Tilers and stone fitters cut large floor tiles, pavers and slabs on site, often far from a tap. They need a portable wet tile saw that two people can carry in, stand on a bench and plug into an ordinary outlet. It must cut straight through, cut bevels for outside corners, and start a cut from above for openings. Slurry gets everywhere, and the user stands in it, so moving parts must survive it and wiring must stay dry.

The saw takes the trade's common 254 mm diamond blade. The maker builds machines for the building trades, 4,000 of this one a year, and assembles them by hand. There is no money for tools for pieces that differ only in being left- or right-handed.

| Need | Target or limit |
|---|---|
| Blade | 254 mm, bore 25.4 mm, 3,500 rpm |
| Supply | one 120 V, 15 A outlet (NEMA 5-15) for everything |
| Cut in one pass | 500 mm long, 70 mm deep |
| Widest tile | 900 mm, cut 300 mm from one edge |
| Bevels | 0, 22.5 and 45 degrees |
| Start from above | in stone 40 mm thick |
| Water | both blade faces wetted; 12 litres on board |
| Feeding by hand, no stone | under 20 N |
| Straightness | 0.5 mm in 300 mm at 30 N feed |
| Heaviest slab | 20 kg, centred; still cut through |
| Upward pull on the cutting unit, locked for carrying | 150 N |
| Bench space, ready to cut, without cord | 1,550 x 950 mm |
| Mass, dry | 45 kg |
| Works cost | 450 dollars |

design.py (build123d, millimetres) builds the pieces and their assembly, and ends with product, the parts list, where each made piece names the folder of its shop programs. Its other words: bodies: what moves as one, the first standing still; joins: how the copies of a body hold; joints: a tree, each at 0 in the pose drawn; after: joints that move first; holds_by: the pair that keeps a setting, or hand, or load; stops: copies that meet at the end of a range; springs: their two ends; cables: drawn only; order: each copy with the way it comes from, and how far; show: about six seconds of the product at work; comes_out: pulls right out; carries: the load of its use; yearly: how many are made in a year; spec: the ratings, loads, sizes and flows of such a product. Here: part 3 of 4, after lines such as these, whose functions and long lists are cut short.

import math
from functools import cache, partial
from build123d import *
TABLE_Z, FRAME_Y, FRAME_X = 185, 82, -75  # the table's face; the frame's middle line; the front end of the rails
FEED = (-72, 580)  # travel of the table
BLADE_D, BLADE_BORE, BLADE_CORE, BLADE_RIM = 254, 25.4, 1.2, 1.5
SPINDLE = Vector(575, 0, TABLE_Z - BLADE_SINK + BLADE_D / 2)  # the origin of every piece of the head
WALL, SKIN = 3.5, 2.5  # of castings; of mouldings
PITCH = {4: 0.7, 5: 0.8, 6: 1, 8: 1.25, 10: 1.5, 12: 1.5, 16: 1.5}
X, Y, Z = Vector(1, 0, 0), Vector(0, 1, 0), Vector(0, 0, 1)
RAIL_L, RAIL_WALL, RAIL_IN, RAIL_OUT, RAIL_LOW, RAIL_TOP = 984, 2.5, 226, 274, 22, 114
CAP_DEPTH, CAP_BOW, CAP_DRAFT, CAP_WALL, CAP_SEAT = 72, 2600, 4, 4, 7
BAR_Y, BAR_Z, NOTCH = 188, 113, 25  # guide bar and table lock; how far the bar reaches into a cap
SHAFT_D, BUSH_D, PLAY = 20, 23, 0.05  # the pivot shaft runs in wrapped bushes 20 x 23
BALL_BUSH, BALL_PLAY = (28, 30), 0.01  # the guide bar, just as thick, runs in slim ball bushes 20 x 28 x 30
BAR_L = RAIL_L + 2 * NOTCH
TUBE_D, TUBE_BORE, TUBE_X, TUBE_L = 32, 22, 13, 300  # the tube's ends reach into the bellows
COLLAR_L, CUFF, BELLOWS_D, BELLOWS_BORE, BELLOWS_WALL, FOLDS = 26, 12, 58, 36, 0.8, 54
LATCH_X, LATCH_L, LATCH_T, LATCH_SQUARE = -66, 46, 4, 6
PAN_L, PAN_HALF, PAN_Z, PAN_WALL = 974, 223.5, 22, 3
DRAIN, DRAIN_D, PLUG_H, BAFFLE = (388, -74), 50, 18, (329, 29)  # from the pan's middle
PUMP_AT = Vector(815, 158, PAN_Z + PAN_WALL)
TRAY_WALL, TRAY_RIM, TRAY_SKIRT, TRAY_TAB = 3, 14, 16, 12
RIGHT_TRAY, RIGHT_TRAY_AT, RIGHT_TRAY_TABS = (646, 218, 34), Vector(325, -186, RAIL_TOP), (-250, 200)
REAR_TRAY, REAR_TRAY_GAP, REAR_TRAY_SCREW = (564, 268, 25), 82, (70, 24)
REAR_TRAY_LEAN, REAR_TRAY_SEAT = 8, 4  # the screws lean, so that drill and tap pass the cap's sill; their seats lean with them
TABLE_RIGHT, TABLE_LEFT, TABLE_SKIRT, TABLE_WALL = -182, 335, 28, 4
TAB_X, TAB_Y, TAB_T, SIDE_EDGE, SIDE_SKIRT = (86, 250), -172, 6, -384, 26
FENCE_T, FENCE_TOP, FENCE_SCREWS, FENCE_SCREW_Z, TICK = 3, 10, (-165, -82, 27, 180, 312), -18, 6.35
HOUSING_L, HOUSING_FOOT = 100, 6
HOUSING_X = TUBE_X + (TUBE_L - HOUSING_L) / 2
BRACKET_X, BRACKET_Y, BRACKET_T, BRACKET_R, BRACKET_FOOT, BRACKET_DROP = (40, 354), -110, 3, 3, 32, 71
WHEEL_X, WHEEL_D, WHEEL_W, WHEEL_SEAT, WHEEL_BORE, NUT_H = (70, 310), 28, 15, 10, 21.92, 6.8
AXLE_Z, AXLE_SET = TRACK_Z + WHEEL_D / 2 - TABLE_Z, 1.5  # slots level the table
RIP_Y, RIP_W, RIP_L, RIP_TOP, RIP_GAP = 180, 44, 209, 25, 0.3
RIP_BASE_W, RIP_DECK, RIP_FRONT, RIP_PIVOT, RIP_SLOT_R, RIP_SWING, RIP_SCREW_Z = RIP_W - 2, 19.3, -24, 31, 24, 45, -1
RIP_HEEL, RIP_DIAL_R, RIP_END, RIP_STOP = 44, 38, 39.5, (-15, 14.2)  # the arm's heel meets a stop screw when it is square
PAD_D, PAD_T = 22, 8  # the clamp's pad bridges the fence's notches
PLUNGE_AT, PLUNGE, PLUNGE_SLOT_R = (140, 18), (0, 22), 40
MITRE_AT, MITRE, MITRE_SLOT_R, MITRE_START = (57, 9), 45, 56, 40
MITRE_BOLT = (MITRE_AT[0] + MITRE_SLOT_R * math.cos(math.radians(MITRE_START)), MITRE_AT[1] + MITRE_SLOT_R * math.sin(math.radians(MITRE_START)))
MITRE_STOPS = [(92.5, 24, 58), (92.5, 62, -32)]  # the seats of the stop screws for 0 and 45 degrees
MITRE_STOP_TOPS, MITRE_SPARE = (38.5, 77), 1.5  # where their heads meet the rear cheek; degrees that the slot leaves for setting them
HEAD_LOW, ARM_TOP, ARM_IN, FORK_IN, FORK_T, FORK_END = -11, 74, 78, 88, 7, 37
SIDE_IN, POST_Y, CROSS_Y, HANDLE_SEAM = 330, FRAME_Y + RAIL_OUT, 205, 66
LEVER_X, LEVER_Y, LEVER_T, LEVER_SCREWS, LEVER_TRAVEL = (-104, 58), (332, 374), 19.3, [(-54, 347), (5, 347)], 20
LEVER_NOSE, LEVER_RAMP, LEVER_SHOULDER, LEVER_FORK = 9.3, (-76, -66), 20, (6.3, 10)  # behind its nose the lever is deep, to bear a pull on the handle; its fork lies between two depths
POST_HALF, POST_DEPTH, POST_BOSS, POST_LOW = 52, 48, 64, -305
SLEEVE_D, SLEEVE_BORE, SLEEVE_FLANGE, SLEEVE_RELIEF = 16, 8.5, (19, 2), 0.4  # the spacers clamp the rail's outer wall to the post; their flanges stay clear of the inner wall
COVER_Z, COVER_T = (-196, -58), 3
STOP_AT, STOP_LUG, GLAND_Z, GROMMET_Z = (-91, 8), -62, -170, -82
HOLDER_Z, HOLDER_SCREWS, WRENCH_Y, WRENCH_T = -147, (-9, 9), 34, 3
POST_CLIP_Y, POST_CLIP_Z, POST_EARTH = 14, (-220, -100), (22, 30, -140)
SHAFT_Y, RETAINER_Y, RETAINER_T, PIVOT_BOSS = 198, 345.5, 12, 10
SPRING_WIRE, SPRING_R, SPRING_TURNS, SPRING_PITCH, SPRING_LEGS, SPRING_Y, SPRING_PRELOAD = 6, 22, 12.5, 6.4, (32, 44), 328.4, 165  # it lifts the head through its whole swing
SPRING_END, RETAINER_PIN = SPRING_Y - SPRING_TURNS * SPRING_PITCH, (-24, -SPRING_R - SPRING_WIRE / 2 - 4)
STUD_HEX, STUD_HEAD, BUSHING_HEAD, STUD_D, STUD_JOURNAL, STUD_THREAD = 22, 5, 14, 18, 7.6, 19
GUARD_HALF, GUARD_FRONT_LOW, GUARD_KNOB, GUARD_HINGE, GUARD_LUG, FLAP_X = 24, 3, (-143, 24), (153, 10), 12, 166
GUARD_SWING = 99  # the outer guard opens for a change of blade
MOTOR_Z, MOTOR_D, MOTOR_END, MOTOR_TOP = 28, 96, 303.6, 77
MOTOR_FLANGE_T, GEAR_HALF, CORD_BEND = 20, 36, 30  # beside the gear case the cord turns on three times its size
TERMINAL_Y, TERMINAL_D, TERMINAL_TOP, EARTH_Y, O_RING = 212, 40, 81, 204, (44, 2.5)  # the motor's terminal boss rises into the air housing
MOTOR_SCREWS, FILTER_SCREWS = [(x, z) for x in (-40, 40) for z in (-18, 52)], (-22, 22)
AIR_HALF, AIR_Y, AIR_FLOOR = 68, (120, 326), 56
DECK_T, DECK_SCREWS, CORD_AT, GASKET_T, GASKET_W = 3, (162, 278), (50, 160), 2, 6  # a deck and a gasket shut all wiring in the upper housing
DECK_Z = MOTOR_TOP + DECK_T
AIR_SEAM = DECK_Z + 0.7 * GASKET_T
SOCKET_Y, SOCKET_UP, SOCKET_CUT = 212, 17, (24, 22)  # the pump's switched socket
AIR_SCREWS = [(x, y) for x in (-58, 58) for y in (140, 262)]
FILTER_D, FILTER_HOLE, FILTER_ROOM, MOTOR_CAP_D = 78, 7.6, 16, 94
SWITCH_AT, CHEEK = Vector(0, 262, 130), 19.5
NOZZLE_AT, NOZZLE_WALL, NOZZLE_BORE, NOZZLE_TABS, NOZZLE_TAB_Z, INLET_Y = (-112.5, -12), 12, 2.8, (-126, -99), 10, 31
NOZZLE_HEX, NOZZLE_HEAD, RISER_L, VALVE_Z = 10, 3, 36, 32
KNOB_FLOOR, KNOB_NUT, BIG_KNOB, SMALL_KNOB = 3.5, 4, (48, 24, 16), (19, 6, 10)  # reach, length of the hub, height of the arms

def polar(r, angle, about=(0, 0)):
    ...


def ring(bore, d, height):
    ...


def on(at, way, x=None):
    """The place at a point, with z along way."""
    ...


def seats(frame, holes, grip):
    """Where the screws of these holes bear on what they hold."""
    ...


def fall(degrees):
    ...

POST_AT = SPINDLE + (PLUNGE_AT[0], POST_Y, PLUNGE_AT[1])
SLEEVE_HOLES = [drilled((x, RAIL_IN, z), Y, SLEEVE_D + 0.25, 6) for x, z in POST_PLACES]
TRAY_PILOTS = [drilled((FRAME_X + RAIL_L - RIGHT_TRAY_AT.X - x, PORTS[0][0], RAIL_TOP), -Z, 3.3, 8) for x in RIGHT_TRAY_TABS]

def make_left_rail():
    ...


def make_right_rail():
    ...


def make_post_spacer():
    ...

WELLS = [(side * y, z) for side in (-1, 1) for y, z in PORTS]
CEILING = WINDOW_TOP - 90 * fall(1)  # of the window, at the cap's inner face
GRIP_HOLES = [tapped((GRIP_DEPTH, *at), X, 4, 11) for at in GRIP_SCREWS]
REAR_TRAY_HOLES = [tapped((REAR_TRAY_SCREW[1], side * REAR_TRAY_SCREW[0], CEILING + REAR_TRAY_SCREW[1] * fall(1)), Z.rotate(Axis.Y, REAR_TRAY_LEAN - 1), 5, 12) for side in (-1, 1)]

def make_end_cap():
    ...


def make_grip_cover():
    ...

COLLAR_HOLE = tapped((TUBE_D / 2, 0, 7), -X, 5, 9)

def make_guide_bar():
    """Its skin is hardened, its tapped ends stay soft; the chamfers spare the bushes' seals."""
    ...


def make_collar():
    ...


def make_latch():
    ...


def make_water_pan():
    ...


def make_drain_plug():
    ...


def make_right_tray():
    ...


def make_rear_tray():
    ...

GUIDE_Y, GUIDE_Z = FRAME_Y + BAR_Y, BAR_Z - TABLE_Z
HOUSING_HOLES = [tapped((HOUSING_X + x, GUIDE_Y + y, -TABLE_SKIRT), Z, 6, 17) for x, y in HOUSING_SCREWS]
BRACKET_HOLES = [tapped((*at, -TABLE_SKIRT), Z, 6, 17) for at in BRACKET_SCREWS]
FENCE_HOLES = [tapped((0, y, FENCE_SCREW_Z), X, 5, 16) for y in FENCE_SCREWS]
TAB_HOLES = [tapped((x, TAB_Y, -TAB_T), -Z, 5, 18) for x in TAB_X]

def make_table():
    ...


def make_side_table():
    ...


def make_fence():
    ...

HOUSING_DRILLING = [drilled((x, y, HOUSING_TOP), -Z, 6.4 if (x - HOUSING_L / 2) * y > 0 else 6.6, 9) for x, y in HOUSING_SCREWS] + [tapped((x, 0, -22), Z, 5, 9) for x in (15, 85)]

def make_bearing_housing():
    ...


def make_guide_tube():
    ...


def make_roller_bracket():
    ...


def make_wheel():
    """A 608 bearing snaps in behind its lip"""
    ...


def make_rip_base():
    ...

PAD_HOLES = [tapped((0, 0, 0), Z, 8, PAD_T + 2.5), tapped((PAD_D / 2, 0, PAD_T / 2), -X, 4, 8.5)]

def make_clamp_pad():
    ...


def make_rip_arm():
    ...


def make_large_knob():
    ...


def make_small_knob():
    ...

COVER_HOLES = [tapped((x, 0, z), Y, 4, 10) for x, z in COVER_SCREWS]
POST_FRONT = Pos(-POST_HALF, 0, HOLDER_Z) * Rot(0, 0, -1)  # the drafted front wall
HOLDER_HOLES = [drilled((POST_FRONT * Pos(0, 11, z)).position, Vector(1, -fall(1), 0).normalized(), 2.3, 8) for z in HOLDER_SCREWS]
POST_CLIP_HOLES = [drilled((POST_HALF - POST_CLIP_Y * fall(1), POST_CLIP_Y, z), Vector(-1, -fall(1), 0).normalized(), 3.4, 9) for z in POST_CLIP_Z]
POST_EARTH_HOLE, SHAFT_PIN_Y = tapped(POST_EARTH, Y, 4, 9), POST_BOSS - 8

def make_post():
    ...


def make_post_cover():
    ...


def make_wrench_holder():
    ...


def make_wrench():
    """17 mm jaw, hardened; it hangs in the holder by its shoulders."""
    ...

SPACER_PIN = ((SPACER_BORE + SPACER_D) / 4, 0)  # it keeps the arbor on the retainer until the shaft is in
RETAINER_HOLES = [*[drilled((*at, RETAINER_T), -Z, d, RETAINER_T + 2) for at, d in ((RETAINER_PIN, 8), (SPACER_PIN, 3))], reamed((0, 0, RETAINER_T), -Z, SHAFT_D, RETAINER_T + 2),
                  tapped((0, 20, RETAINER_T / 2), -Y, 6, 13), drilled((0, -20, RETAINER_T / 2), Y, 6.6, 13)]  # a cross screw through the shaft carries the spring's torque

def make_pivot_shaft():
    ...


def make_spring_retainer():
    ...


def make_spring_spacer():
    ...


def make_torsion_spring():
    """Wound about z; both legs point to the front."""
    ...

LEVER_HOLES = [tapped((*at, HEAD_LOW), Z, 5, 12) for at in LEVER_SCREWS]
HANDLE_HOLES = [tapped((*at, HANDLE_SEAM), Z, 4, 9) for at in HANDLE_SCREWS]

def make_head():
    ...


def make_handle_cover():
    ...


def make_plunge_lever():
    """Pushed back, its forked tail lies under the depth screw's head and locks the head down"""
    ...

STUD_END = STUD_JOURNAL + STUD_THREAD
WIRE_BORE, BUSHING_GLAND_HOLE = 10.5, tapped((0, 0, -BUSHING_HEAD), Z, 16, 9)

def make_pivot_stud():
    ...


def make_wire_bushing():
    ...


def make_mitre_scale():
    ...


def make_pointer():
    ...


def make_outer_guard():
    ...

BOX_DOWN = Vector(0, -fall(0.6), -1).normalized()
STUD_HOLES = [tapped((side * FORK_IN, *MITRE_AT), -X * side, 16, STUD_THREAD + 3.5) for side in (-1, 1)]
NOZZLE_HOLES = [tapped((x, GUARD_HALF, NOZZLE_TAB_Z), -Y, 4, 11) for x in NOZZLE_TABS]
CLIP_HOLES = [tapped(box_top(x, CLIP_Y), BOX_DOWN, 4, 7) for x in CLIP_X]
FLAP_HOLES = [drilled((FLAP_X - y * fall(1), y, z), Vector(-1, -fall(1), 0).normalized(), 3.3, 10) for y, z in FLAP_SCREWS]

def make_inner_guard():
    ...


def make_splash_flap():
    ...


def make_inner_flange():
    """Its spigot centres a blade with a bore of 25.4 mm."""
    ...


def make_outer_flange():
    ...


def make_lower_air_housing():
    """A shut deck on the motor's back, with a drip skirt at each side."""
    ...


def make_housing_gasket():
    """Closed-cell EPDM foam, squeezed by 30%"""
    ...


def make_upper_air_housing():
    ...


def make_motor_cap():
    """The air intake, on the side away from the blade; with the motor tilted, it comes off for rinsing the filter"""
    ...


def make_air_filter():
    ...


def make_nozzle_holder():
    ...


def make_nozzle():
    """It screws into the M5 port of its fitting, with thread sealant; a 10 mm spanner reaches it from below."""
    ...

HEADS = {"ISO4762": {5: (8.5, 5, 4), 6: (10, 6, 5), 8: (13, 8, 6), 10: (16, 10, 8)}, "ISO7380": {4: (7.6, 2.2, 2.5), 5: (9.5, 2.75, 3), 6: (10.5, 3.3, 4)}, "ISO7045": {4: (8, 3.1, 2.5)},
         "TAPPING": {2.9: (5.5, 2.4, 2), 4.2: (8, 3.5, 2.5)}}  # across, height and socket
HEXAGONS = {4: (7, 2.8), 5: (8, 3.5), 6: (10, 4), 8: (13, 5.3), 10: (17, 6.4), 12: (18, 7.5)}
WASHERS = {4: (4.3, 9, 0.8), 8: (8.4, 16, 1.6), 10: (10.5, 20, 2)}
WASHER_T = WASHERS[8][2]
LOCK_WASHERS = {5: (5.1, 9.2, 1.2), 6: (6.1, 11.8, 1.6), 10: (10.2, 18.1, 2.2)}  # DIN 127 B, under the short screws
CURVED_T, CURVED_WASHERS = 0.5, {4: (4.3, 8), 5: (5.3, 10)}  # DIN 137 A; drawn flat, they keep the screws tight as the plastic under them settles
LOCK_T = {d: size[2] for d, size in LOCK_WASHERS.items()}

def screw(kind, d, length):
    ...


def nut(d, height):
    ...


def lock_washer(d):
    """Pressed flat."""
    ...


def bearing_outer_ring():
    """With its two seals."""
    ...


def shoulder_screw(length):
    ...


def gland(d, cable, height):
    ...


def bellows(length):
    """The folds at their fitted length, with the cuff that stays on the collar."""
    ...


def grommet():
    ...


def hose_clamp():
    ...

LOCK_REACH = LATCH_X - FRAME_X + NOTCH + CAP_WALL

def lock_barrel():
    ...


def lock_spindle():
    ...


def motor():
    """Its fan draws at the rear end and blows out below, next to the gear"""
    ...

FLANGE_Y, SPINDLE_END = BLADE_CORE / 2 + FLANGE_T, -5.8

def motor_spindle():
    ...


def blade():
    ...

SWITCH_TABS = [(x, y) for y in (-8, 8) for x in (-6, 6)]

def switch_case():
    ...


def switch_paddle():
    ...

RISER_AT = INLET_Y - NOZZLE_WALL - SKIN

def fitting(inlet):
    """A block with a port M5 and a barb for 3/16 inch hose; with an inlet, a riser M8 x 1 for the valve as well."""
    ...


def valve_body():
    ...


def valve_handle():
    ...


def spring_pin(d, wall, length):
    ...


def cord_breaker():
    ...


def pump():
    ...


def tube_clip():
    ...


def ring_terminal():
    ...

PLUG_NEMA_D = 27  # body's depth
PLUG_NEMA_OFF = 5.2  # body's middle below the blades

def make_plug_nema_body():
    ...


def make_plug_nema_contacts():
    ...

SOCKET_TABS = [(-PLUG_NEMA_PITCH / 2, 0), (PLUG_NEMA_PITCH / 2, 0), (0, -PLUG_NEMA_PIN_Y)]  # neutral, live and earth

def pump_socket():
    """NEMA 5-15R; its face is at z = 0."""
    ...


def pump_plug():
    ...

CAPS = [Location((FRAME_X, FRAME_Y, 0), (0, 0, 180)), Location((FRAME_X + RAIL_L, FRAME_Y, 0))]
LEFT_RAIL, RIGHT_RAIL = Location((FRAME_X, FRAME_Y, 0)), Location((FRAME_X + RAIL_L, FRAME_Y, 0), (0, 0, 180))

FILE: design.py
PAN = Pos(FRAME_X + RAIL_L / 2, FRAME_Y, PAN_Z)
REAR_TRAY_PLACE = CAPS[1] * Pos(0, 0, CEILING) * Rot(0, -1, 0) * Pos(REAR_TRAY_GAP, 0, -TRAY_TAB) * Rot(0, 0, 90)

BAR_ENDS = [on((FRAME_X - NOTCH, GUIDE_Y, BAR_Z), X, Z), on((FRAME_X - NOTCH + BAR_L, GUIDE_Y, BAR_Z), -X, Z)]
BAR_SEATS = [end * on((0, 0, -CAP_WALL - WASHERS[10][2]), -Z) for end in BAR_ENDS]
BELLOWS_ENDS = [(FRAME_X - NOTCH + COLLAR_L, HOUSING_X - CUFF - 1), (HOUSING_X + HOUSING_L + CUFF + 1, FRAME_X - NOTCH + BAR_L - COLLAR_L)]
LOCK = on((LATCH_X - LOCK_REACH, FRAME_Y - BAR_Y, BAR_Z), -X, Y)
LATCH = on((LATCH_X, FRAME_Y - BAR_Y, BAR_Z), X, Y)
TABLE, HEAD, POST = Pos(0, 0, TABLE_Z), Pos(SPINDLE), Pos(POST_AT)
HOUSING, RIP = TABLE * Pos(HOUSING_X, GUIDE_Y, GUIDE_Z), TABLE * Pos(0, RIP_Y, 0)
AXLES = [TABLE * on((x, BRACKET_Y, AXLE_Z), Y, X) for x in WHEEL_X]
PIVOT = Vector(POST_AT.X, 0, POST_AT.Z)
RETAINER, SPRING = on(PIVOT + Y * RETAINER_Y, -Y, X), on(PIVOT + Y * SPRING_Y, -Y, -Z)
STUDS = [HEAD * on((side * (FORK_IN + STUD_JOURNAL), *MITRE_AT), -X * side, Y) for side in (-1, 1)]
DIAL = HEAD * on((-FORK_IN - FORK_T, *MITRE_AT), -X, Vector(0, *polar(1, MITRE_START)))
POINTER = DIAL * Pos(0, 0, STUD_JOURNAL - FORK_T + STUD_HEAD)
PLUNGE_CLAMP, MITRE_CLAMP = POST * on((-PLUNGE_SLOT_R, POST_DEPTH, 0), Y, -X), HEAD * on((-FORK_IN - FORK_T, *MITRE_BOLT), -X, -Y)
GUARD_CLAMP, RIP_CLAMP = HEAD * on((GUARD_KNOB[0], -GUARD_HALF, GUARD_KNOB[1]), -Y, X), RIP * Pos(RIP_PIVOT - RIP_SLOT_R, 0, RIP_TOP)
NUT, KNOB, BOLT = [Pos(0, 0, WASHER_T + z) for z in (0, KNOB_NUT, KNOB_NUT + KNOB_FLOOR)]  # above a clamp's washer
FENCE_CLAMP, PAD_PLACE = RIP * on((BOLT.position.Z - FENCE_T - 30.5, 0, RIP_SCREW_Z), -X, Y), RIP * on((-FENCE_T - PAD_T, 0, RIP_SCREW_Z), X, -Z)
RIP_STOP_SEAT = RIP * on((RIP_HEEL - (RIP_STOP[1] + 3.5) * fall(1) - HEXAGONS[4][1], *RIP_STOP), X, Y)
HINGE = [HEAD * on((GUARD_HINGE[0], y, GUARD_HINGE[1]), way, X) for y, way in ((GUARD_HALF, Y), (-GUARD_LUG, -Y))]
MOTOR_SEATS = [HEAD * on((x, GUARD_HALF - 4, z), -Y) for x, z in MOTOR_SCREWS]
VALVE = HEAD * Pos(NOZZLE_AT[0], INLET_Y, VALVE_Z)
NOZZLES = [HEAD * on((NOZZLE_AT[0], side * NOZZLE_WALL, NOZZLE_AT[1]), Y * side, X) for side in (1, -1)]
CLIPS = [HEAD * on(hole["at"], -BOX_DOWN, X) for hole in CLIP_HOLES]
POST_CLIPS = [POST * on(hole["at"], -hole["along"], Z) for hole in POST_CLIP_HOLES]
EARTHS = [HEAD * Pos(0, EARTH_Y, TERMINAL_TOP), POST * on(POST_EARTH, -Y, -X), HEAD * Pos(0, EARTH_Y, TERMINAL_TOP + 0.8) * Rot(0, 0, 90)]
SWITCH, TAIL = HEAD * Pos(SWITCH_AT), HEAD * on((0, MOTOR_END, MOTOR_Z), Y, X)
SOCKET = HEAD * Pos(AIR_HALF, SOCKET_Y, AIR_SEAM) * Rot(0, -2, 0) * on((2, 0, SOCKET_UP + PLUG_NEMA_OFF), X, Y)
STOP_TOP = HEAD_LOW - PLUNGE_AT[1]
BREAKER, PLUG = Pos(885, 450, 0), on((1070, 450, PLUG_NEMA_D / 2 + PLUG_NEMA_OFF), -X, -Y)

if __name__ == "__main__":
    cap, cover, collar, wheel, wrench, nozzle = make_end_cap(), make_grip_cover(), make_collar(), make_wheel(), make_wrench(), make_nozzle()
    large_knob, small_knob, spacer, washer, clamp, clip = make_large_knob(), make_small_knob(), make_post_spacer(), ring(*WASHERS[8]), hose_clamp(), tube_clip()

    curved = {d: ring(*size, CURVED_T) for d, size in CURVED_WASHERS.items()}
    assembly = Compound(children=[
        LEFT_RAIL * make_left_rail(),  # Left rail-1
        RIGHT_RAIL * make_right_rail(),  # Right rail-1
        *[place * cap for place in CAPS],  # End cap
        *[place * on((CAP_SEAT, *well), X) * screw("ISO4762", 6, 25) for place in CAPS for well in WELLS],  # Rail screw
        *[place * cover for place in CAPS],  # Grip cover
        *[seat * curved[4] for place in CAPS for seat in seats(place, GRIP_HOLES, SKIN)],  # Grip spring washer
        *[seat * screw("ISO7380", 4, 12) for place in CAPS for seat in seats(place, GRIP_HOLES, SKIN + CURVED_T)],  # Grip screw
        BAR_ENDS[0] * make_guide_bar(),  # Guide bar-1
        *[end * on((0, 0, -CAP_WALL), -Z) * ring(*WASHERS[10]) for end in BAR_ENDS],  # Bar washer
        *[seat * lock_washer(10) for seat in BAR_SEATS],  # Bar lock washer
        *[seat * Pos(0, 0, LOCK_T[10]) * screw("ISO4762", 10, 25) for seat in BAR_SEATS],  # Bar screw
        *[end * collar for end in BAR_ENDS],  # Collar
        *[seats(end, [COLLAR_HOLE], -BALL_PLAY / 2)[0] * screw("ISO4026", 5, 6) for end in BAR_ENDS],  # Collar screw
        on((BELLOWS_ENDS[0][0], GUIDE_Y, BAR_Z), X) * bellows(BELLOWS_ENDS[0][1] - BELLOWS_ENDS[0][0]),  # Front bellows-1
        on((BELLOWS_ENDS[1][1], GUIDE_Y, BAR_Z), -X) * bellows(BELLOWS_ENDS[1][1] - BELLOWS_ENDS[1][0]),  # Rear bellows-1
        *[on((x, GUIDE_Y, BAR_Z), X) * ring(TUBE_D, TUBE_D + 3, CUFF) for x in (BELLOWS_ENDS[0][1], BELLOWS_ENDS[1][0] - CUFF)],  # Moving cuff
        *[on((x, GUIDE_Y, BAR_Z), X, Z) * clamp for a, b in BELLOWS_ENDS for x in (a - 10, b + 2)],  # Bellows clamp
        LOCK * lock_barrel(),  # Lock barrel-1
        LOCK * lock_spindle(),  # Lock spindle-1
        LOCK * Pos(0, 0, -CAP_WALL - 6) * nut(12, 6),  # Lock nut-1
        LATCH * make_latch(),  # Latch-1
        LATCH * Pos(0, 0, LATCH_T) * screw("ISO7045", 4, 10),  # Latch screw-1
        PAN * make_water_pan(),  # Water pan-1
        PAN * Pos(*DRAIN, PAN_WALL) * Rot(0, 0, -30) * make_drain_plug(),  # Drain plug-1
        Pos(PUMP_AT) * pump(),  # Pump-1
        Pos(RIGHT_TRAY_AT) * make_right_tray(),  # Right tray-1
        *[seat * screw("TAPPING", 4.2, 9.5) for seat in seats(RIGHT_RAIL, TRAY_PILOTS, TRAY_WALL)],  # Right tray screw
        REAR_TRAY_PLACE * make_rear_tray(),  # Rear tray-1
        *[seat * curved[5] for seat in seats(CAPS[1], REAR_TRAY_HOLES, REAR_TRAY_SEAT)],  # Tray spring washer
        *[seat * screw("ISO7380", 5, 16) for seat in seats(CAPS[1], REAR_TRAY_HOLES, REAR_TRAY_SEAT + CURVED_T)],  # Rear tray screw
        TABLE * make_table(),  # Table-1
        TABLE * on((0, 0, 0), -X, -Y) * make_fence(),  # Fence-1
        *[seat * lock_washer(5) for seat in seats(TABLE, FENCE_HOLES, FENCE_T)],  # Fence lock washer
        *[seat * screw("ISO7380", 5, 16) for seat in seats(TABLE, FENCE_HOLES, FENCE_T + LOCK_T[5])],  # Fence screw
        TABLE * make_side_table(),  # Side table-1
        *[seat * screw("ISO10642", 5, 16) for seat in seats(TABLE, TAB_HOLES, TAB_T - 0.2)],  # Side table screw
        HOUSING * make_bearing_housing(),  # Bearing housing-1
        *[seat * screw("ISO4762", 6, 20) for seat in seats(TABLE, HOUSING_HOLES, HOUSING_FOOT)],  # Housing screw
        on((TUBE_X, GUIDE_Y, BAR_Z), X) * make_guide_tube(),  # Guide tube-1
        *[seat * screw("ISO4026", 5, 6) for seat in seats(HOUSING, HOUSING_DRILLING[-2:], 0)],  # Tube screw
        *[on((x, GUIDE_Y, BAR_Z), X) * ring(SHAFT_D, BALL_BUSH[0] + 0.02, BALL_BUSH[1]) for x in (TUBE_X, TUBE_X + TUBE_L - BALL_BUSH[1])],  # Guide bush
        TABLE * make_roller_bracket(),  # Roller bracket-1
        *[seat * lock_washer(6) for seat in seats(TABLE, BRACKET_HOLES, BRACKET_T)],  # Bracket lock washer
        *[seat * screw("ISO4762", 6, 16) for seat in seats(TABLE, BRACKET_HOLES, BRACKET_T + LOCK_T[6])],  # Bracket screw
        *[axle * Pos(0, 0, BRACKET_T) * screw("ISO4762", 8, 35) for axle in AXLES],  # Axle screw
        *[axle * Pos(0, 0, z) * nut(8, NUT_H) for z in (-NUT_H, -2 * NUT_H, -3 * NUT_H - 7) for axle in AXLES],  # Axle nut
        *[axle * Pos(0, 0, -2 * NUT_H - 7) * ring(8, 12.5, 7) for axle in AXLES],  # Bearing inner ring
        *[axle * Pos(0, 0, -2 * NUT_H - 7) * bearing_outer_ring() for axle in AXLES],  # Bearing outer ring
        *[axle * Pos(0, 0, WHEEL_SEAT - WHEEL_W - 2 * NUT_H - 7) * wheel for axle in AXLES],  # Wheel
        RIP * make_rip_base(),  # Rip guide base-1
        RIP * make_rip_arm(),  # Rip guide arm-1
        RIP * Pos(RIP_PIVOT, 0, RIP_DECK) * shoulder_screw(6),  # Rip guide pivot-1
        RIP_STOP_SEAT * screw("ISO4017", 4, 10),  # Rip stop screw-1
        PAD_PLACE * make_clamp_pad(),  # Clamp pad-1
        seats(PAD_PLACE, PAD_HOLES[1:], -1)[0] * screw("ISO4026", 4, 6),  # Pad screw-1
        RIP_CLAMP * BOLT * screw("ISO4017", 8, 30),  # Arm bolt-1
        FENCE_CLAMP * BOLT * screw("ISO4017", 8, 30),  # Fence bolt-1
        GUARD_CLAMP * BOLT * screw("ISO4017", 8, 45),  # Guard bolt-1
        *[place * KNOB * small_knob for place in (RIP_CLAMP, FENCE_CLAMP, GUARD_CLAMP)],  # Small knob
        PLUNGE_CLAMP * BOLT * screw("ISO4017", 8, 70),  # Plunge bolt-1
        MITRE_CLAMP * BOLT * screw("ISO4017", 8, 30),  # Mitre bolt-1
        *[place * KNOB * large_knob for place in (PLUNGE_CLAMP, MITRE_CLAMP)],  # Large knob
        *[place * washer for place in (RIP_CLAMP, GUARD_CLAMP, PLUNGE_CLAMP, MITRE_CLAMP)],  # Knob washer
        *[place * NUT * nut(8, KNOB_NUT) for place in (RIP_CLAMP, FENCE_CLAMP, GUARD_CLAMP, PLUNGE_CLAMP, MITRE_CLAMP)],  # Knob nut
        POST * make_post(),  # Post-1
        *[LEFT_RAIL * on(hole["at"] - Y * SLEEVE_RELIEF, Y) * spacer for hole in SLEEVE_HOLES],  # Post spacer
        *[seat * screw("ISO4762", 8, 70) for seat in seats(LEFT_RAIL, SLEEVE_HOLES, SLEEVE_FLANGE[1] + SLEEVE_RELIEF)],  # Post screw
        POST * make_post_cover(),  # Post cover-1
        *[seat * screw("ISO7045", 4, 10) for seat in seats(POST, COVER_HOLES, COVER_T)],  # Cover screw
        *[place * grommet() for place in (POST * on((0, 0, GROMMET_Z), -Y), HEAD * Pos(*CORD_AT, MOTOR_TOP))],  # Grommet
        *[place * gland(16, 9.6, 25) for place in (POST * on((0, POST_DEPTH, GLAND_Z), Y), *seats(STUDS[1], [BUSHING_GLAND_HOLE], 0))],  # Cord gland
        BREAKER * cord_breaker(),  # Cord breaker-1
        PLUG * make_plug_nema_body(),  # Mains plug-1
        PLUG * make_plug_nema_contacts(),  # Plug pins-1
        POST * Pos(*STOP_AT, STOP_TOP - HEADS["ISO4762"][6][1]) * screw("ISO4762", 6, 40),  # Depth screw-1
        POST * Pos(*STOP_AT, STOP_LUG - 0.04) * nut(6, 5.2),  # Depth nut-1
        POST * POST_FRONT * make_wrench_holder(),  # Wrench holder-1
        *[seat * screw("TAPPING", 2.9, 6.5) for seat in seats(POST, HOLDER_HOLES, SKIN)],  # Holder screw
        *[POST * POST_FRONT * on((-0.3 - k * WRENCH_T, WRENCH_Y, 18), -X, -Y) * wrench for k in (0, 1)],  # Wrench
        on(PIVOT + Y * SHAFT_Y, Y, Z) * make_pivot_shaft(),  # Pivot shaft-1
        POST * Pos(0, SHAFT_PIN_Y, -15) * spring_pin(6, 1.2, 30),  # Shaft pin-1
        RETAINER * make_spring_retainer(),  # Spring retainer-1
        seats(RETAINER, RETAINER_HOLES[-1:], 0)[0] * screw("ISO4762", 6, 40),  # Retainer screw-1
        RETAINER * Pos(*RETAINER_PIN, 0) * spring_pin(8, 1.5, 24),  # Spring pin-1
        RETAINER * Pos(*SPACER_PIN, RETAINER_T - 10) * spring_pin(3, 0.6, 20),  # Spacer pin-1
        RETAINER * Pos(0, 0, RETAINER_T) * make_spring_spacer(),  # Spring spacer-1
        SPRING * make_torsion_spring(),  # Torsion spring-1
        HEAD * make_head(),  # Head-1
        *[on(PIVOT + Y * y, Y) * ring(SHAFT_D, BUSH_D + 0.06, PIVOT_BOSS) for y in (POST_Y - PIVOT_BOSS, CROSS_Y + 0.3)],  # Pivot bush
        HEAD * make_handle_cover(),  # Handle cover-1
        *[seat * screw("ISO7045", 4, 10) for seat in seats(HEAD, HANDLE_HOLES, SKIN)],  # Handle screw
        HEAD * make_plunge_lever(),  # Plunge lever-1
        *[seat * Pos(0, 0, LEVER_T) * ring(6.4, 12, 0.7) for seat in seats(HEAD, LEVER_HOLES, 0)],  # Wave washer
        *[seat * shoulder_screw(LEVER_SHOULDER) for seat in seats(HEAD, LEVER_HOLES, 0)],  # Lever screw
        DIAL * make_mitre_scale(),  # Mitre scale-1
        STUDS[0] * make_pivot_stud(),  # Pivot stud-1
        STUDS[1] * make_wire_bushing(),  # Wire bushing-1
        POINTER * make_pointer(),  # Pointer-1
        POINTER * Pos(0, 0, 1.5) * screw("ISO7380", 6, 10),  # Pointer screw-1
        HEAD * make_inner_guard(),  # Inner guard-1
        *[HEAD * on((x, top - HEADS["ISO4762"][5][1], z), Y) * screw("ISO4762", 5, 20) for (x, _, z), top in zip(MITRE_STOPS, MITRE_STOP_TOPS)],  # Mitre stop screw
        *[HEAD * on(seat, Y, Z) * nut(5, 4.7) for seat in MITRE_STOPS],  # Mitre stop nut
        HEAD * make_outer_guard(),  # Outer guard-1
        *[place * washer for place in HINGE],  # Hinge washer
        HINGE[0] * NUT * screw("ISO4762", 8, 50),  # Hinge screw-1
        HINGE[1] * NUT * nut(8, 9.2),  # Hinge nut-1
        HEAD * Pos(FLAP_X, 0, 0) * Rot(0, 0, 1) * make_splash_flap(),  # Splash flap-1
        *[seat * screw("TAPPING", 4.2, 9.5) for seat in seats(HEAD, FLAP_HOLES, 3)],  # Flap screw
        HEAD * motor(),  # Motor-1
        HEAD * motor_spindle(),  # Motor spindle-1
        *[seat * lock_washer(6) for seat in MOTOR_SEATS],  # Motor lock washer
        *[seat * Pos(0, 0, LOCK_T[6]) * screw("ISO4762", 6, 16) for seat in MOTOR_SEATS],  # Motor screw
        HEAD * on(Y * BLADE_CORE / 2, Y, X) * make_inner_flange(),  # Inner flange-1
        HEAD * on((0, 0, 0), Y) * blade(),  # Blade-1
        HEAD * on(-Y * BLADE_CORE / 2, -Y, X) * make_outer_flange(),  # Outer flange-1
        HEAD * on(-Y * FLANGE_Y, -Y) * ring(*WASHERS[10]),  # Blade washer-1
        HEAD * on(-Y * (FLANGE_Y + WASHERS[10][2]), -Y) * screw("ISO4017", 10, 20),  # Blade bolt-1
        TAIL * make_air_filter(),  # Air filter-1
        *[TAIL * Pos(x, 0, 0) * ring(4.3, 8, FILTER_ROOM) for x in FILTER_SCREWS],  # Filter spacer
        TAIL * make_motor_cap(),  # Motor cap-1
        *[TAIL * Pos(x, 0, FILTER_ROOM + SKIN) * screw("ISO7045", 4, 30) for x in FILTER_SCREWS],  # Filter screw

        HEAD * Pos(0, TERMINAL_Y, MOTOR_TOP - 0.3 * O_RING[1]) * Solid.make_torus(sum(O_RING) / 2, O_RING[1] / 2),  # Terminal seal-1
        HEAD * make_lower_air_housing(),  # Lower air housing-1
        *[HEAD * Pos(0, y, DECK_Z) * curved[5] for y in DECK_SCREWS],  # Deck spring washer
        *[HEAD * Pos(0, y, DECK_Z + CURVED_T) * screw("ISO7380", 5, 12) for y in DECK_SCREWS],  # Deck screw
        HEAD * Pos(0, 0, DECK_Z) * make_housing_gasket(),  # Housing gasket-1
        HEAD * make_upper_air_housing(),  # Upper air housing-1
        *[HEAD * Pos(*at, AIR_SEAM + 3) * screw("TAPPING", 4.2, 16) for at in AIR_SCREWS],  # Air housing screw
        SWITCH * switch_case(),  # Switch case-1
        SWITCH * switch_paddle(),  # Switch paddle-1
        *[place * ring_terminal() for place in EARTHS],  # Earth terminal
        *[place * Pos(0, 0, 0.8) * screw("ISO7045", 4, 8) for place in (EARTHS[2], EARTHS[1])],  # Earth screw
        SOCKET * pump_socket(),  # Pump socket-1
        SOCKET * pump_plug(),  # Pump plug-1
        SOCKET * make_plug_nema_contacts(),  # Pump plug pins-1
        HEAD * make_nozzle_holder(),  # Nozzle holder-1
        *[seat * screw("ISO7045", 4, 10) for seat in seats(HEAD, NOZZLE_HOLES, 3)],  # Nozzle holder screw
        *[place * nozzle for place in NOZZLES],  # Nozzle
        NOZZLES[0] * Pos(0, 0, SKIN) * fitting(True),  # Inlet fitting-1
        NOZZLES[1] * Pos(0, 0, SKIN) * fitting(False),  # End fitting-1
        VALVE * valve_body(),  # Valve body-1
        VALVE * valve_handle(),  # Valve handle-1
        *[place * clip for place in CLIPS + POST_CLIPS],  # Tube clip
        *[place * Pos(0, 0, 2) * screw("TAPPING", 4.2, 9.5) for place in POST_CLIPS],  # Post clip screw
        *[place * Pos(0, 0, 2) * screw("ISO7045", 4, 8) for place in CLIPS],  # Clip screw
    ])


def made(folder, material, finish, **more):
    return dict(folder=folder, material=material, finish=finish, **more)


def bought(name, material=None, finish=None, grams=None, **more):
    return {key: value for key, value in dict(bought=name, material=material, finish=finish, grams=grams, **more).items() if value}


def thread(male, d, start, end, pitch=None):
    return {"male": male, "d": d, "pitch": pitch or PITCH[d], "from": list(start), "to": list(end)}


def copies(name, last, first=1):
    return [f"{name}-{k}" for k in range(first, last + 1)]


def put(what, way, travel=60):
    return {"put": [what] if isinstance(what, str) else what, "from": list(way), "travel": travel}


def group(name, first, *steps):
    return {"group": name, "steps": [{"put": [first] if isinstance(first, str) else first}, *steps]}


def knob_group(name, knob_copy, bolt_copy, number, way):
    return group(name, knob_copy, put(bolt_copy, way, 110), put(f"Knob nut-{number}", -way, 80))


def at(place, *offset):
    return list((place * Pos(*offset) if offset else place).position)


def route(body, place, *points):
    """Points of a cable, as (x, y, z) or (x, y, z, direction)."""
    return [[body, at(place, *p[:3]), *[list(way) for way in p[3:]]] for p in points]


def arcs(start, way, side, r, *angles):
    """Points of a cord that is laid in arcs, three to each; a positive angle turns it toward side."""
    points, axis = [(*start, way)], Axis((0, 0, 0), way.cross(side))
    for step in [angle / 3 for angle in angles for _ in range(3)]:
        chord, way = way.rotate(axis, step / 2) * 2 * r * math.sin(math.radians(abs(step) / 2)), way.rotate(axis, step)
        points.append((*(Vector(points[-1][:3]) + chord), way))
    return points


def round_the_table(aside):
    """Out through the rear cap's window, round the cap, up the post and under the head: clear of the table's whole travel."""
    bench = [(900, 232 + aside, 85, X), (950, 232 + aside, 85, X), (998, 262 + aside, 16), (996 - aside, 340, 7), (960, 402 - aside, 7), (830, 392 - aside, 14)]
    return [*route("frame", Pos(), *bench), *[point for place in POST_CLIPS for point in route("frame", place, (0, -11 + aside, 6, Z))],
            *route("head", HEAD, (196 - aside, 335, -40, -Y), (180 - aside, 150, -30, -Y), (150 - aside, 88, 45, Z))]


def rolled(feed):
    return {"feed": feed} | dict.fromkeys(("front wheel", "rear wheel"), round(math.degrees(2 * feed / WHEEL_D)))


def core(finish, *points):
    return {"d": 2.8, "finish": finish, "through": route("motor", HEAD, *points)}


def to_socket(finish, tab, *points):
    return {"d": 2.8, "finish": finish, "through": route("motor", HEAD, *points) + route("motor", SOCKET, (*SOCKET_TABS[tab], -30, X))}


CAST, GREY, LIGHT, BLACK = "aluminium A380", "#77797c paint", "#b4b6b8 paint", "#1b1b1c plastic"
STEEL, STAINLESS, EXTRUDED, NYLON = "mild steel S235", "stainless steel 304", "aluminium 6063-T6", "PA6-GF30"
CLIMB = Y.rotate(Axis.X, 24)  # of the cord along the motor
IN_POST = arcs((0, POST_DEPTH - 8, GLAND_Z), -Y, Z, (GROMMET_Z - GLAND_Z) / 2 / (1 - math.cos(math.radians(130))), 130, -130)  # from gland to grommet
IN_BOX = arcs((FORK_IN - STUD_THREAD + 3, *MITRE_AT), -X, CLIMB, CORD_BEND, 126, -36)  # from the wire bushing, round the gear case
TO_DECK = arcs(Vector(*CORD_AT, MOTOR_TOP - 2) + (CLIMB.cross(X) - Y) * CORD_BEND, CLIMB, Z, CORD_BEND, CLIMB.get_angle(Z))  # up into the deck's grommet
SPLIT, POST_LOOP = (*CORD_AT, DECK_Z + 5, Z), IN_POST[3][:3]  # where the cord's jacket ends or opens
DUCT = [(36, 172, 87), (24, 196, 92, Y)]  # under the pockets of the upper air housing
UNSCREWED = 30 * 360  # the guard's knob is free after ten turns, and is pulled out for the rest
TABS = [(x, SWITCH_AT.Y + y, SWITCH_AT.Z - 31, Z) for x, y in SWITCH_TABS]
TERMINALS = [(x, TERMINAL_Y + 10, TERMINAL_TOP + 10, -Z) for x in (-10, 10)]

product = {
    "name": "Wet tile saw",
    "yearly": 4000,
    "pieces": {
        "Left rail": made("left_rail", EXTRUDED, "aluminium"), "Right rail": made("right_rail", EXTRUDED, "aluminium"),
        "End cap": made("end_cap", CAST, GREY), "Grip cover": made("grip_cover", "ABS", "#77797c plastic"),
        "Guide bar": made("guide_bar", "stainless steel 420", "stainless steel"), "Collar": made("collar", "aluminium 6061-T6", "aluminium"),
        "Latch": made("latch", STAINLESS, "stainless steel"),
        "Water pan": made("water_pan", "PP", "white plastic"), "Drain plug": made("drain_plug", "rubber EPDM", "#4a4a4a rubber"),
        "Right tray": made("right_tray", "PP", BLACK), "Rear tray": made("rear_tray", "PP", BLACK),
        "Table": made("table", CAST, "#303032 paint"), "Side table": made("side_table", CAST, "#1f1f20 paint"),
        "Fence": made("fence", STAINLESS, "stainless steel"),
        "Bearing housing": made("bearing_housing", EXTRUDED, "aluminium"), "Guide tube": made("guide_tube", "aluminium 6061-T6", "aluminium"),
        "Roller bracket": made("roller_bracket", STAINLESS, "stainless steel"), "Wheel": made("wheel", "acetal (POM)", "white plastic"),
        "Rip guide base": made("rip_base", EXTRUDED, "aluminium"), "Rip guide arm": made("rip_arm", CAST, "aluminium"), "Clamp pad": made("clamp_pad", "aluminium 6061-T6", "aluminium"),
        "Small knob": made("small_knob", NYLON, BLACK), "Large knob": made("large_knob", NYLON, BLACK),
        "Post": made("post", CAST, LIGHT), "Post cover": made("post_cover", "ABS V0", BLACK), "Post spacer": made("post_spacer", "free-cutting steel 11SMnPb30", "zinc steel"),
        "Wrench holder": made("wrench_holder", NYLON, BLACK), "Wrench": made("wrench", "alloy steel 42CrMo4", "zinc steel"),
        "Pivot shaft": made("pivot_shaft", STAINLESS, "stainless steel"), "Spring retainer": made("spring_retainer", STEEL, "zinc steel"),
        "Spring spacer": made("spring_spacer", "acetal (POM)", "white plastic"), "Torsion spring": made("torsion_spring", "spring steel", "zinc steel"),
        "Head": made("head", CAST, LIGHT), "Handle cover": made("handle_cover", "ABS", "#b4b6b8 plastic"),
        "Plunge lever": made("plunge_lever", NYLON, BLACK), "Mitre scale": made("mitre_scale", STAINLESS, "stainless steel"),
        "Pivot stud": made("pivot_stud", "stainless steel 303", "stainless steel", threads=[thread(True, 16, Z * (STUD_JOURNAL + 3), Z * STUD_END)]),
        "Wire bushing": made("wire_bushing", "stainless steel 303", "stainless steel", threads=[thread(True, 16, Z * (STUD_JOURNAL + 3), Z * STUD_END)]),
        "Pointer": made("pointer", STAINLESS, "stainless steel"),
        "Inner guard": made("inner_guard", CAST, "#9a9c9e paint", threads=[thread(False, 16, hole["at"], hole["at"] + hole["along"] * STUD_THREAD) for hole in STUD_HOLES]),
        "Outer guard": made("outer_guard", CAST, "#626467 paint"), "Splash flap": made("splash_flap", "rubber EPDM", "black rubber"),
        "Inner flange": made("inner_flange", "free-cutting steel 11SMnPb30", "zinc steel"), "Outer flange": made("outer_flange", "free-cutting steel 11SMnPb30", "zinc steel"),
        "Lower air housing": made("lower_air_housing", "ABS V0", "#bfc1c3 plastic"), "Upper air housing": made("upper_air_housing", "ABS V0", "#bfc1c3 plastic"),
        "Housing gasket": made("housing_gasket", "foam", "#222222 foam"), "Motor cap": made("motor_cap", "ABS V0", "#bfc1c3 plastic"),
        "Air filter": made("air_filter", "foam", "#333333 foam"), "Nozzle holder": made("nozzle_holder", "ABS", "#58595b plastic"),
        "Nozzle": made("nozzle", "brass C360", "brass", threads=[thread(True, 5, Z * 2, Z * 7.5)]),
        **{name: bought(size, finish="zinc steel") for size, names in {
            "ISO4762 M6x25": ["Rail screw"], "ISO4762 M6x20": ["Housing screw"], "ISO4762 M6x16": ["Bracket screw", "Motor screw"],
            "ISO4762 M10x25": ["Bar screw"], "ISO4762 M8x70": ["Post screw"], "ISO4762 M8x35": ["Axle screw"], "ISO4762 M8x50": ["Hinge screw"],
            "ISO4762 M6x40": ["Depth screw", "Retainer screw"], "ISO4762 M5x20": ["Mitre stop screw"], "ISO4032 M5": ["Mitre stop nut"], "ISO4026 M4x6": ["Pad screw"],
            "ISO7380 M4x12": ["Grip screw"], "ISO7380 M5x12": ["Deck screw"], "ISO7380 M5x16": ["Fence screw", "Rear tray screw"], "ISO7380 M6x10": ["Pointer screw"],
            "ISO10642 M5x16": ["Side table screw"], "ISO4026 M5x6": ["Collar screw", "Tube screw"],
            "ISO7045 M4x8": ["Earth screw", "Clip screw"], "ISO7045 M4x10": ["Latch screw", "Cover screw", "Handle screw", "Nozzle holder screw"], "ISO7045 M4x30": ["Filter screw"],
            "TAPPING 4.2x9.5": ["Right tray screw", "Post clip screw"], "TAPPING 4.2x16": ["Air housing screw"], "TAPPING 2.9x6.5": ["Holder screw"],
            "ISO4017 M8x30": ["Arm bolt", "Fence bolt", "Mitre bolt"], "ISO4017 M8x45": ["Guard bolt"], "ISO4017 M8x70": ["Plunge bolt"], "ISO4017 M4x10": ["Rip stop screw"],
            "ISO4032 M8": ["Axle nut"], "ISO4032 M6": ["Depth nut"], "ISO4035 M8": ["Knob nut"], "ISO4035 M12": ["Lock nut"], "ISO7040 M8": ["Hinge nut"],
            "ISO7089 M8": ["Knob washer", "Hinge washer"], "ISO7089 M10": ["Bar washer", "Blade washer"]}.items() for name in names},
        **{name: bought(f"slotted spring pin DIN 1481 {size}, stainless", "stainless spring steel", "stainless steel", grams)
           for name, size, grams in (("Shaft pin", "6 x 30", 4), ("Spring pin", "8 x 24", 6), ("Spacer pin", "3 x 20", 0.7))},
        **{name: bought("spring lock washer M{}, DIN 127 B, {} x {} x {}".format(d, *LOCK_WASHERS[d]), "zinc steel", "zinc steel", grams)
           for name, d, grams in (("Fence lock washer", 5, 0.4), ("Bracket lock washer", 6, 0.9), ("Motor lock washer", 6, 0.9), ("Bar lock washer", 10, 2.5))},
        **{name: bought("curved spring washer M{}, DIN 137 A, {} x {} x {}".format(d, *CURVED_WASHERS[d], CURVED_T), "stainless spring steel", "stainless steel", 0.2)
           for name, d in (("Grip spring washer", 4), ("Tray spring washer", 5), ("Deck spring washer", 5))},
        "Flap screw": bought("TAPPING 4.2x9.5", "stainless steel", "stainless steel"), "Cord gland": bought("GLAND M16"), "Terminal seal": bought("ORING 44x2.5"),
        **{name: bought("sealed ball bearing 608-2RS, stainless", "stainless steel", "steel", grams) for name, grams in (("Bearing inner ring", 4), ("Bearing outer ring", 8))},
        "Wave washer": bought("wave spring washer 12 x 6.4 x 0.2, 1.5 high when free, 15 N at 0.7 mm", "stainless spring steel", "stainless steel", 0.2),
        "Cord breaker": bought("in-line GFCI 120 V 15 A, 5 mA, with 15 A circuit breaker (fuse) and manual reset (no-volt release)", "PC", "black plastic", 190),
        "Blade bolt": bought("hexagon bolt DIN 933 M10 x 20, 17 across flats", "steel", "zinc steel", 23, threads=[thread(True, 10, Z * 0, Z * -20, 1.5)]),
        "Rip guide pivot": bought("shoulder screw 6 x 6, M5", "stainless steel", "stainless steel", 5, threads=[thread(True, 5, Z * 0, Z * -9.5)]),
        "Lever screw": bought(f"shoulder screw 6 x {LEVER_SHOULDER}, M5, ISO 7379", "stainless steel", "stainless steel", 8, threads=[thread(True, 5, Z * 0, Z * -9.5)]),
        "Guide bush": bought("sealed compact ball bush 20 x 28 x 30, stainless", "stainless steel", "steel", 30),
        "Pivot bush": bought("wrapped composite bush 20 x 23 x 10", "bronze with PTFE lining", "bronze", 8),
        **{name: bought("round bellows 58, cuffs 32, length 90 to 780", "rubber NBR", "black rubber", grams) for name, grams in (("Front bellows", 150), ("Rear bellows", 150), ("Moving cuff", 2))},
        "Bellows clamp": bought("worm-drive hose clamp 25 to 40", "stainless steel", "stainless steel", 15),
        "Lock barrel": bought("quarter-turn wing lock M12 with detents", "zinc", "chrome", 14, threads=[thread(True, 12, Z * 0, Z * -14, 1.75)]),
        "Lock spindle": bought("quarter-turn wing lock M12 with detents", "zinc", "chrome", 32, threads=[thread(False, 4, Z * (0.2 - LOCK_REACH - LATCH_T), Z * (8 - LOCK_REACH))]),
        "Pump": bought("submersible pump 120 V 25 W, 600 l/h, 1.2 m head, earthed, with thermal cut-out", "PP", "#38383a plastic", 480),
        "Motor": bought("geared saw motor 120 V 14 A 1680 W, 3500 rpm, with fan and thermal cut-out", "aluminium", "#8d8f91 paint", 5200,
                        threads=[thread(False, 6, (x, GUARD_HALF, z), (x, GUARD_HALF + 16, z)) for x, z in MOTOR_SCREWS] + [thread(False, 4, (x, MOTOR_END, MOTOR_Z), (x, MOTOR_END - 14, MOTOR_Z)) for x in FILTER_SCREWS]
                        + [thread(False, 5, (0, y, MOTOR_TOP), (0, y, MOTOR_TOP - 12)) for y in DECK_SCREWS] + [thread(False, 4, (0, EARTH_Y, TERMINAL_TOP), (0, EARTH_Y, TERMINAL_TOP - 9))]),
        "Motor spindle": bought("geared saw motor 120 V 14 A 1680 W, 3500 rpm, with fan and thermal cut-out", "steel", "steel", 150, threads=[thread(False, 10, Y * SPINDLE_END, Y * 12, 1.5)]),
        "Blade": bought("continuous-rim diamond blade 254 x 1.5 x 25.4", "hardened steel", "steel", 490),
        "Switch case": bought("paddle switch, 2-pole, 20 A 125 V, snap-in, splash-proof", "PA6", "#d8d8d8 plastic", 30),
        "Switch paddle": bought("paddle switch, 2-pole, 20 A 125 V, snap-in, splash-proof", "PA6", "#606062 plastic", 15),
        **{name: bought("NEMA mains plug 5-15P, 1.8 m cord SJT 14/3, 15 A", *rest) for name, *rest in (("Mains plug", "pvc", "black", 20), ("Plug pins", "brass", "brass", 7))},
        **{name: bought("NEMA angle plug 5-15P, moulded on the pump's cord", *rest) for name, *rest in (("Pump plug", "pvc", "black", 18), ("Pump plug pins", "brass", "brass", 7))},
        "Pump socket": bought("NEMA 5-15R panel socket, 15 A 125 V, snap-in, splash-proof", "PA6", "black plastic", 14),
        "Grommet": bought("rubber grommet for a 16 mm hole, 3 mm panel", "rubber", "black rubber", 2),
        "Earth terminal": bought("crimp ring terminal M4, toothed, 1.5-2.5 mm2", "copper", "tin", 1),
        "Filter spacer": bought("spacer sleeve 4.3 x 8 x 16", "PA6", "white plastic", 1), "Tube clip": bought("nylon P-clip 10 mm, 10 wide, M4", "PA6", "#808080 plastic", 1),
        "Inlet fitting": bought("tee, port M5, riser M8 x 1 and barb for hose 3/16 inch", "brass", "nickel", 22,
                                threads=[thread(False, 5, Z * 0, Z * 6), thread(True, 8, (0, 9 - RISER_L, RISER_AT), (0, -RISER_L, RISER_AT), 1)]),
        "End fitting": bought("barbed elbow, port M5, hose 3/16 inch", "brass", "nickel", 11, threads=[thread(False, 5, Z * 0, Z * 6)]),
        "Valve body": bought("mini plug valve, port M8 x 1, barb for tube 3/8 x 1/4 inch", "brass", "nickel", 20, threads=[thread(False, 8, Z * -16, Z * -7, 1)]),
        "Valve handle": bought("mini plug valve, port M8 x 1, barb for tube 3/8 x 1/4 inch", "acetal", "black plastic", 2),
    },
    "bodies": {
        "frame": [],
        "lock": ["Lock spindle-1", "Latch-1", "Latch screw-1"],
        "table": ["Table-1", "Fence-1", *copies("Fence screw", 5), *copies("Fence lock washer", 5), "Side table-1", *copies("Side table screw", 2), "Bearing housing-1", *copies("Housing screw", 4), "Guide tube-1",
                  *copies("Tube screw", 2), *copies("Guide bush", 2), *copies("Moving cuff", 2), *copies("Bellows clamp", 3, 2), "Roller bracket-1", *copies("Bracket screw", 2), *copies("Axle screw", 2),
                  *copies("Bracket lock washer", 2), *copies("Axle nut", 6), *copies("Bearing inner ring", 2)],
        "front wheel": ["Wheel-1", "Bearing outer ring-1"], "rear wheel": ["Wheel-2", "Bearing outer ring-2"],
        "rip base": ["Rip guide base-1", "Rip guide pivot-1", "Rip stop screw-1", "Arm bolt-1", "Fence bolt-1", "Clamp pad-1", "Pad screw-1", *copies("Small knob", 2), *copies("Knob nut", 2), "Knob washer-1"],
        "rip arm": ["Rip guide arm-1"],
        "head": ["Head-1", *copies("Pivot bush", 2), "Handle cover-1", *copies("Handle screw", 2), *copies("Wave washer", 2), *copies("Lever screw", 2), "Mitre scale-1",
                 "Plunge bolt-1", "Large knob-1", "Knob nut-4", "Knob washer-3"],
        "lever": ["Plunge lever-1"],
        "motor": ["Inner guard-1", "Hinge screw-1", *copies("Hinge washer", 2), "Hinge nut-1", "Mitre bolt-1", "Large knob-2", "Knob nut-5", "Knob washer-4",
                  "Pivot stud-1", "Wire bushing-1", "Cord gland-2", "Pointer-1", "Pointer screw-1", "Splash flap-1", *copies("Flap screw", 2), "Motor-1", *copies("Motor screw", 4), "Air filter-1",
                  *copies("Filter spacer", 2), "Lower air housing-1", *copies("Filter screw", 2), "Upper air housing-1", *copies("Air housing screw", 4), "Switch case-1",
                  "Motor cap-1", "Terminal seal-1", *copies("Deck screw", 2), "Housing gasket-1", "Grommet-2", "Pump socket-1", "Pump plug-1", "Pump plug pins-1", *copies("Mitre stop screw", 2), *copies("Mitre stop nut", 2),
                  "Earth terminal-1", "Earth terminal-3", "Earth screw-1", "Nozzle holder-1", *copies("Nozzle holder screw", 2), *copies("Nozzle", 2), "Inlet fitting-1", "End fitting-1",
                  "Valve body-1", *copies("Tube clip", 2), *copies("Clip screw", 2), *copies("Motor lock washer", 4), *copies("Deck spring washer", 2)],
        "guard": ["Outer guard-1"], "guard knob": ["Guard bolt-1", "Small knob-3", "Knob nut-3", "Knob washer-2"], "tap": ["Valve handle-1"],
        "blade": ["Motor spindle-1", "Inner flange-1", "Blade-1", "Outer flange-1", "Blade washer-1", "Blade bolt-1"], "paddle": ["Switch paddle-1"],
    },
    # Studs, knob nuts and the machine screws that stay put in metal, but for the earth screws, the blade bolt and those on ABS, are set with thread lock
    "joins": [
        # With the pump lifted out, the pan is lifted off its pegs and slides out through the front cap's window
        *[["Water pan-1", rail, "rests"] for rail in ("Left rail-1", "Right rail-1")], ["Pump-1", "Water pan-1", "rests"], ["Drain plug-1", "Water pan-1", "press"],
        *[[wrench, "Wrench holder-1", "rests"] for wrench in copies("Wrench", 2)],
        *[[bush, "Guide tube-1", "press"] for bush in copies("Guide bush", 2)], *[[bush, "Head-1", "press"] for bush in copies("Pivot bush", 2)],
        *[[f"Bearing outer ring-{k}", f"Wheel-{k}", "snap"] for k in (1, 2)],
        *[[clamp, cuff, "clamp"] for clamp, cuff in zip(copies("Bellows clamp", 4), ("Front bellows-1", *copies("Moving cuff", 2), "Rear bellows-1"))],
        # Each bellows is one piece with its moving cuff, and it is the hose clamps that press the cuffs on their seats
        ["Front bellows-1", "Collar-1", "press"], ["Rear bellows-1", "Collar-2", "press"], *[[cuff, "Guide tube-1", "press"] for cuff in copies("Moving cuff", 2)],
        # The slotted pins are drawn as fitted; free, they are 0.3 and more over their holes
        ["Shaft pin-1", "Post-1", "press"], ["Spring pin-1", "Spring retainer-1", "press"], *[["Spacer pin-1", piece, "press"] for piece in ("Spring retainer-1", "Spring spacer-1")],
        ["Mitre scale-1", "Head-1", "glue"], ["Grommet-1", "Post cover-1", "snap"], *[["Air filter-1", spacer, "press"] for spacer in copies("Filter spacer", 2)],
        *[[unit, "Upper air housing-1", "snap"] for unit in ("Switch case-1", "Pump socket-1")],
        ["Grommet-2", "Lower air housing-1", "snap"], ["Pump plug pins-1", "Pump socket-1", "press"],
    ],

    "joints": [
        {"name": "feed", "type": "slide", "on": "frame", "moves": "table", "at": [TUBE_X, GUIDE_Y, BAR_Z], "axis": X, "range": FEED},
        *[{"name": name, "type": "hinge", "on": "table", "moves": name, "at": at(axle), "axis": Y} for name, axle in zip(("front wheel", "rear wheel"), AXLES)],
        {"name": "lock", "type": "hinge", "on": "frame", "moves": "lock", "at": at(LOCK), "axis": X, "range": [0, 90], "after": {"feed": FEED[0]}, "holds_by": ["Lock spindle-1", "Lock barrel-1"]},
        # The rip guide lifts off anywhere and slides off both ends of the fence; the range is where its bolt finds the fence
        {"name": "rip width", "type": "slide", "on": "table", "moves": "rip base", "at": at(RIP), "axis": Y, "range": [TABLE_RIGHT + 5 - RIP_Y, TABLE_LEFT - 5 - RIP_Y], "comes_out": True,
         "holds_by": ["Clamp pad-1", "Fence-1"]},
        {"name": "rip angle", "type": "hinge", "on": "rip base", "moves": "rip arm", "at": at(RIP, RIP_PIVOT, 0, RIP_DECK), "axis": Z, "range": [0, RIP_SWING], "holds_by": ["Knob washer-1", "Rip guide arm-1"]},
        {"name": "plunge", "type": "hinge", "on": "frame", "moves": "head", "at": POST_AT, "axis": Y, "range": PLUNGE, "after": {"lever": LEVER_TRAVEL}, "holds_by": ["Knob washer-3", "Post-1"]},
        {"name": "lever", "type": "slide", "on": "head", "moves": "lever", "at": at(HEAD, *LEVER_SCREWS[0], HEAD_LOW), "axis": -X, "range": [0, LEVER_TRAVEL], "holds_by": ["Wave washer-1", "Plunge lever-1"]},
        {"name": "mitre", "type": "hinge", "on": "head", "moves": "motor", "at": at(STUDS[0]), "axis": X, "range": [0, MITRE], "holds_by": ["Knob washer-4", "Head-1"]},
        {"name": "guard", "type": "hinge", "on": "motor", "moves": "guard", "at": at(HINGE[1]), "axis": Y, "range": [0, GUARD_SWING], "after": {"guard knob": UNSCREWED},
         "holds_by": ["Hinge washer-2", "Outer guard-1"]},
        {"name": "guard knob", "type": "screw", "on": "motor", "moves": "guard knob", "at": at(GUARD_CLAMP), "axis": -Y, "pitch": PITCH[8], "range": [0, UNSCREWED], "comes_out": True},
        {"name": "blade", "type": "hinge", "on": "motor", "moves": "blade", "at": SPINDLE, "axis": -Y},
        {"name": "valve", "type": "hinge", "on": "motor", "moves": "tap", "at": at(VALVE), "axis": -X, "range": [0, 90], "holds_by": ["Valve handle-1", "Valve body-1"]},
        {"name": "switch", "type": "hinge", "on": "motor", "moves": "paddle", "at": at(SWITCH, 0, 0, 11), "axis": X, "range": [0, 14], "holds_by": ["Switch paddle-1", "Switch case-1"]},
    ],
